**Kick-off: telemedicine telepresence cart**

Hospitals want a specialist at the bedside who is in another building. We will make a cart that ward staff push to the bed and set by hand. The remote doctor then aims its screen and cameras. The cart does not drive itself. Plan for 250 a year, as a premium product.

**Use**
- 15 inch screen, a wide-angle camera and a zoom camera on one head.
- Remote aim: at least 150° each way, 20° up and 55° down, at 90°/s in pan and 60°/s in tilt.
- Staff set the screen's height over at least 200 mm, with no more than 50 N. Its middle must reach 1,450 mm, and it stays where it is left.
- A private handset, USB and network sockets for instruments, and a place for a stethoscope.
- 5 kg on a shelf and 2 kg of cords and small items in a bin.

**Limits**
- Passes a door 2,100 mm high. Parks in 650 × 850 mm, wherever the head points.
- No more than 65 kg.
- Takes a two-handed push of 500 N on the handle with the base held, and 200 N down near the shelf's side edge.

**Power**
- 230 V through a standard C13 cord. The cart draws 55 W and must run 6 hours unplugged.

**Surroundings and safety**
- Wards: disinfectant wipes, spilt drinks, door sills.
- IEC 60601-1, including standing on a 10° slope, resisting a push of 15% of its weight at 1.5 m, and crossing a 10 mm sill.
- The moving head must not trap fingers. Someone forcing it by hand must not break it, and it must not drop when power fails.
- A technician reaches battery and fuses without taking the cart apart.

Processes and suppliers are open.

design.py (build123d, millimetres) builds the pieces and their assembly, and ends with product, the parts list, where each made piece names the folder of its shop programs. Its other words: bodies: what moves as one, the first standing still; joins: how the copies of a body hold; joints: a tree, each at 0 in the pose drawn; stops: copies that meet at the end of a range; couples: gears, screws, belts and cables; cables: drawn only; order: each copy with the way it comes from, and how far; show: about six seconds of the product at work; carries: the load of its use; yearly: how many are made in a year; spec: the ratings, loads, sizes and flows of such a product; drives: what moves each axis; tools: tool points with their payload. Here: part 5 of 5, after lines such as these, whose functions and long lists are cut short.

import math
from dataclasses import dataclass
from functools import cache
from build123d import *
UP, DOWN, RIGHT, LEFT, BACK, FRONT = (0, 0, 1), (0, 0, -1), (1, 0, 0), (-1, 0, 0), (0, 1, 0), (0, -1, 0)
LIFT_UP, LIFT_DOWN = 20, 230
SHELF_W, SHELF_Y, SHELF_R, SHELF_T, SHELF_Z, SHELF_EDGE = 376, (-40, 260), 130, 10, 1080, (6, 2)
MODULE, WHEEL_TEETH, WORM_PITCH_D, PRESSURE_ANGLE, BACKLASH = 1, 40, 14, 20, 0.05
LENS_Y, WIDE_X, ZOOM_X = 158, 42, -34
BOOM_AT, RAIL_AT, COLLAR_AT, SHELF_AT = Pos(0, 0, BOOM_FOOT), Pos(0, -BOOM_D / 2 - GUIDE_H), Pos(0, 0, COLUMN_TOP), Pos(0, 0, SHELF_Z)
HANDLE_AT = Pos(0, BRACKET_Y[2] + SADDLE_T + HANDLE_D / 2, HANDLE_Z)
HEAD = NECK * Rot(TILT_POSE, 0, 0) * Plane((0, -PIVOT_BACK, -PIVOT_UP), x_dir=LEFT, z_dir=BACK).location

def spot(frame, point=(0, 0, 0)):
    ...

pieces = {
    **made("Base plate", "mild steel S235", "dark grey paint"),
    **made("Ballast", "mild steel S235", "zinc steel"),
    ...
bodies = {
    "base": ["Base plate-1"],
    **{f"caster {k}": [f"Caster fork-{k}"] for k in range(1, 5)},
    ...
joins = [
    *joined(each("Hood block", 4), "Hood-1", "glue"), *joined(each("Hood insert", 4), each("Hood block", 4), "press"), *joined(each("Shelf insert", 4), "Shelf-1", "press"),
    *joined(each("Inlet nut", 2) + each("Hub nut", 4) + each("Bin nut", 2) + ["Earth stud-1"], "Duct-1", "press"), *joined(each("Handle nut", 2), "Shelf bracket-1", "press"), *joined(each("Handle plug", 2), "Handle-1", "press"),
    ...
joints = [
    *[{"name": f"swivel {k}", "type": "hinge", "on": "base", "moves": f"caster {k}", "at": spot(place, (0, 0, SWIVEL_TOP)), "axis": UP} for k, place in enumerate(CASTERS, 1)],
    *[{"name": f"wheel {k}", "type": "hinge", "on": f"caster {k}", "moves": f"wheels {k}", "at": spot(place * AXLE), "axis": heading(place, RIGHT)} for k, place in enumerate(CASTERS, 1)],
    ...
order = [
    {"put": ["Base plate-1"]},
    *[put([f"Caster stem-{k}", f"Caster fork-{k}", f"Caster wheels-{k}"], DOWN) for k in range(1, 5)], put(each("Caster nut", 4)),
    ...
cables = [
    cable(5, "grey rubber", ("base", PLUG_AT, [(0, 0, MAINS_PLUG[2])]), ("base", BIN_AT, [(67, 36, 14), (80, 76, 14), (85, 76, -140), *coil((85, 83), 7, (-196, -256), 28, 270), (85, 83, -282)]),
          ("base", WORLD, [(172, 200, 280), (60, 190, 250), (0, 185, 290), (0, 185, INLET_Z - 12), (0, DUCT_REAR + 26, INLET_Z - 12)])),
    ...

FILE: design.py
product = {
    "name": "Telemedicine telepresence cart",
    "yearly": 250,
    "pieces": pieces,
    "bodies": bodies,
    "joins": joins,
    "joints": joints,
    "stops": [{"joint": "lift", "at": -LIFT_DOWN, "between": ["Carriage-1", "Buffer-1"]}, {"joint": "lift", "at": LIFT_UP, "between": ["Carriage-2", "Buffer-2"]}],
    "couples": [{"follows": "pan motor", "drive": "pan", "between": ["Pan pinion-1", "Pan pulley-1"], "belt": "Pan belt-1"},
                {"follows": "tilt motor", "drive": "tilt", "ratio": -WHEEL_TEETH, "between": ["Worm-1", "Worm wheel-1"]}],
    "drives": [{"joint": "pan", "by": ["Pan motor-1", "Pan motor shaft-1"], "rated": 2.4, "peak": 4.8, "speed": 90, "brake": False},
               {"joint": "tilt", "by": ["Tilt motor-1", "Tilt motor shaft-1"], "rated": 5.2, "peak": 7.8, "speed": 60, "brake": False}],
    "tools": [{"on": "Bezel-1", "at": spot(HEAD, (0, LENS_Y, 0)), "payload_kg": 0}],
    "cables": cables,
    "order": order,
    "carries": [{"on": ["Shelf-1"], "newtons": 50}, {"on": ["Bin-1"], "newtons": 20}],
    "spec": {"grams": 58400, "volts": 230, "watts": 55, "run_hours": 6,
             "loads": [{"on": "Handle-1", "newtons": 500, "way": FRONT, "at": spot(HANDLE_AT)}, {"on": "Shelf-1", "newtons": 200, "way": DOWN, "at": spot(SHELF_AT, (SHELF_W / 2 - 20, sum(SHELF_Y) / 2, SHELF_T))}]},
    "show": [{"move": {"pan": -75, "tilt": -10}, "seconds": 1.3}, {"move": {"lift": -200}, "seconds": 1.2}, {"move": {"pan": 100, "tilt": 45}, "seconds": 1.8},
             {"move": {"pan": 0, "tilt": -25}, "seconds": 1.2}, {"move": {"lift": 0, "tilt": 0}, "seconds": 1.2}]}
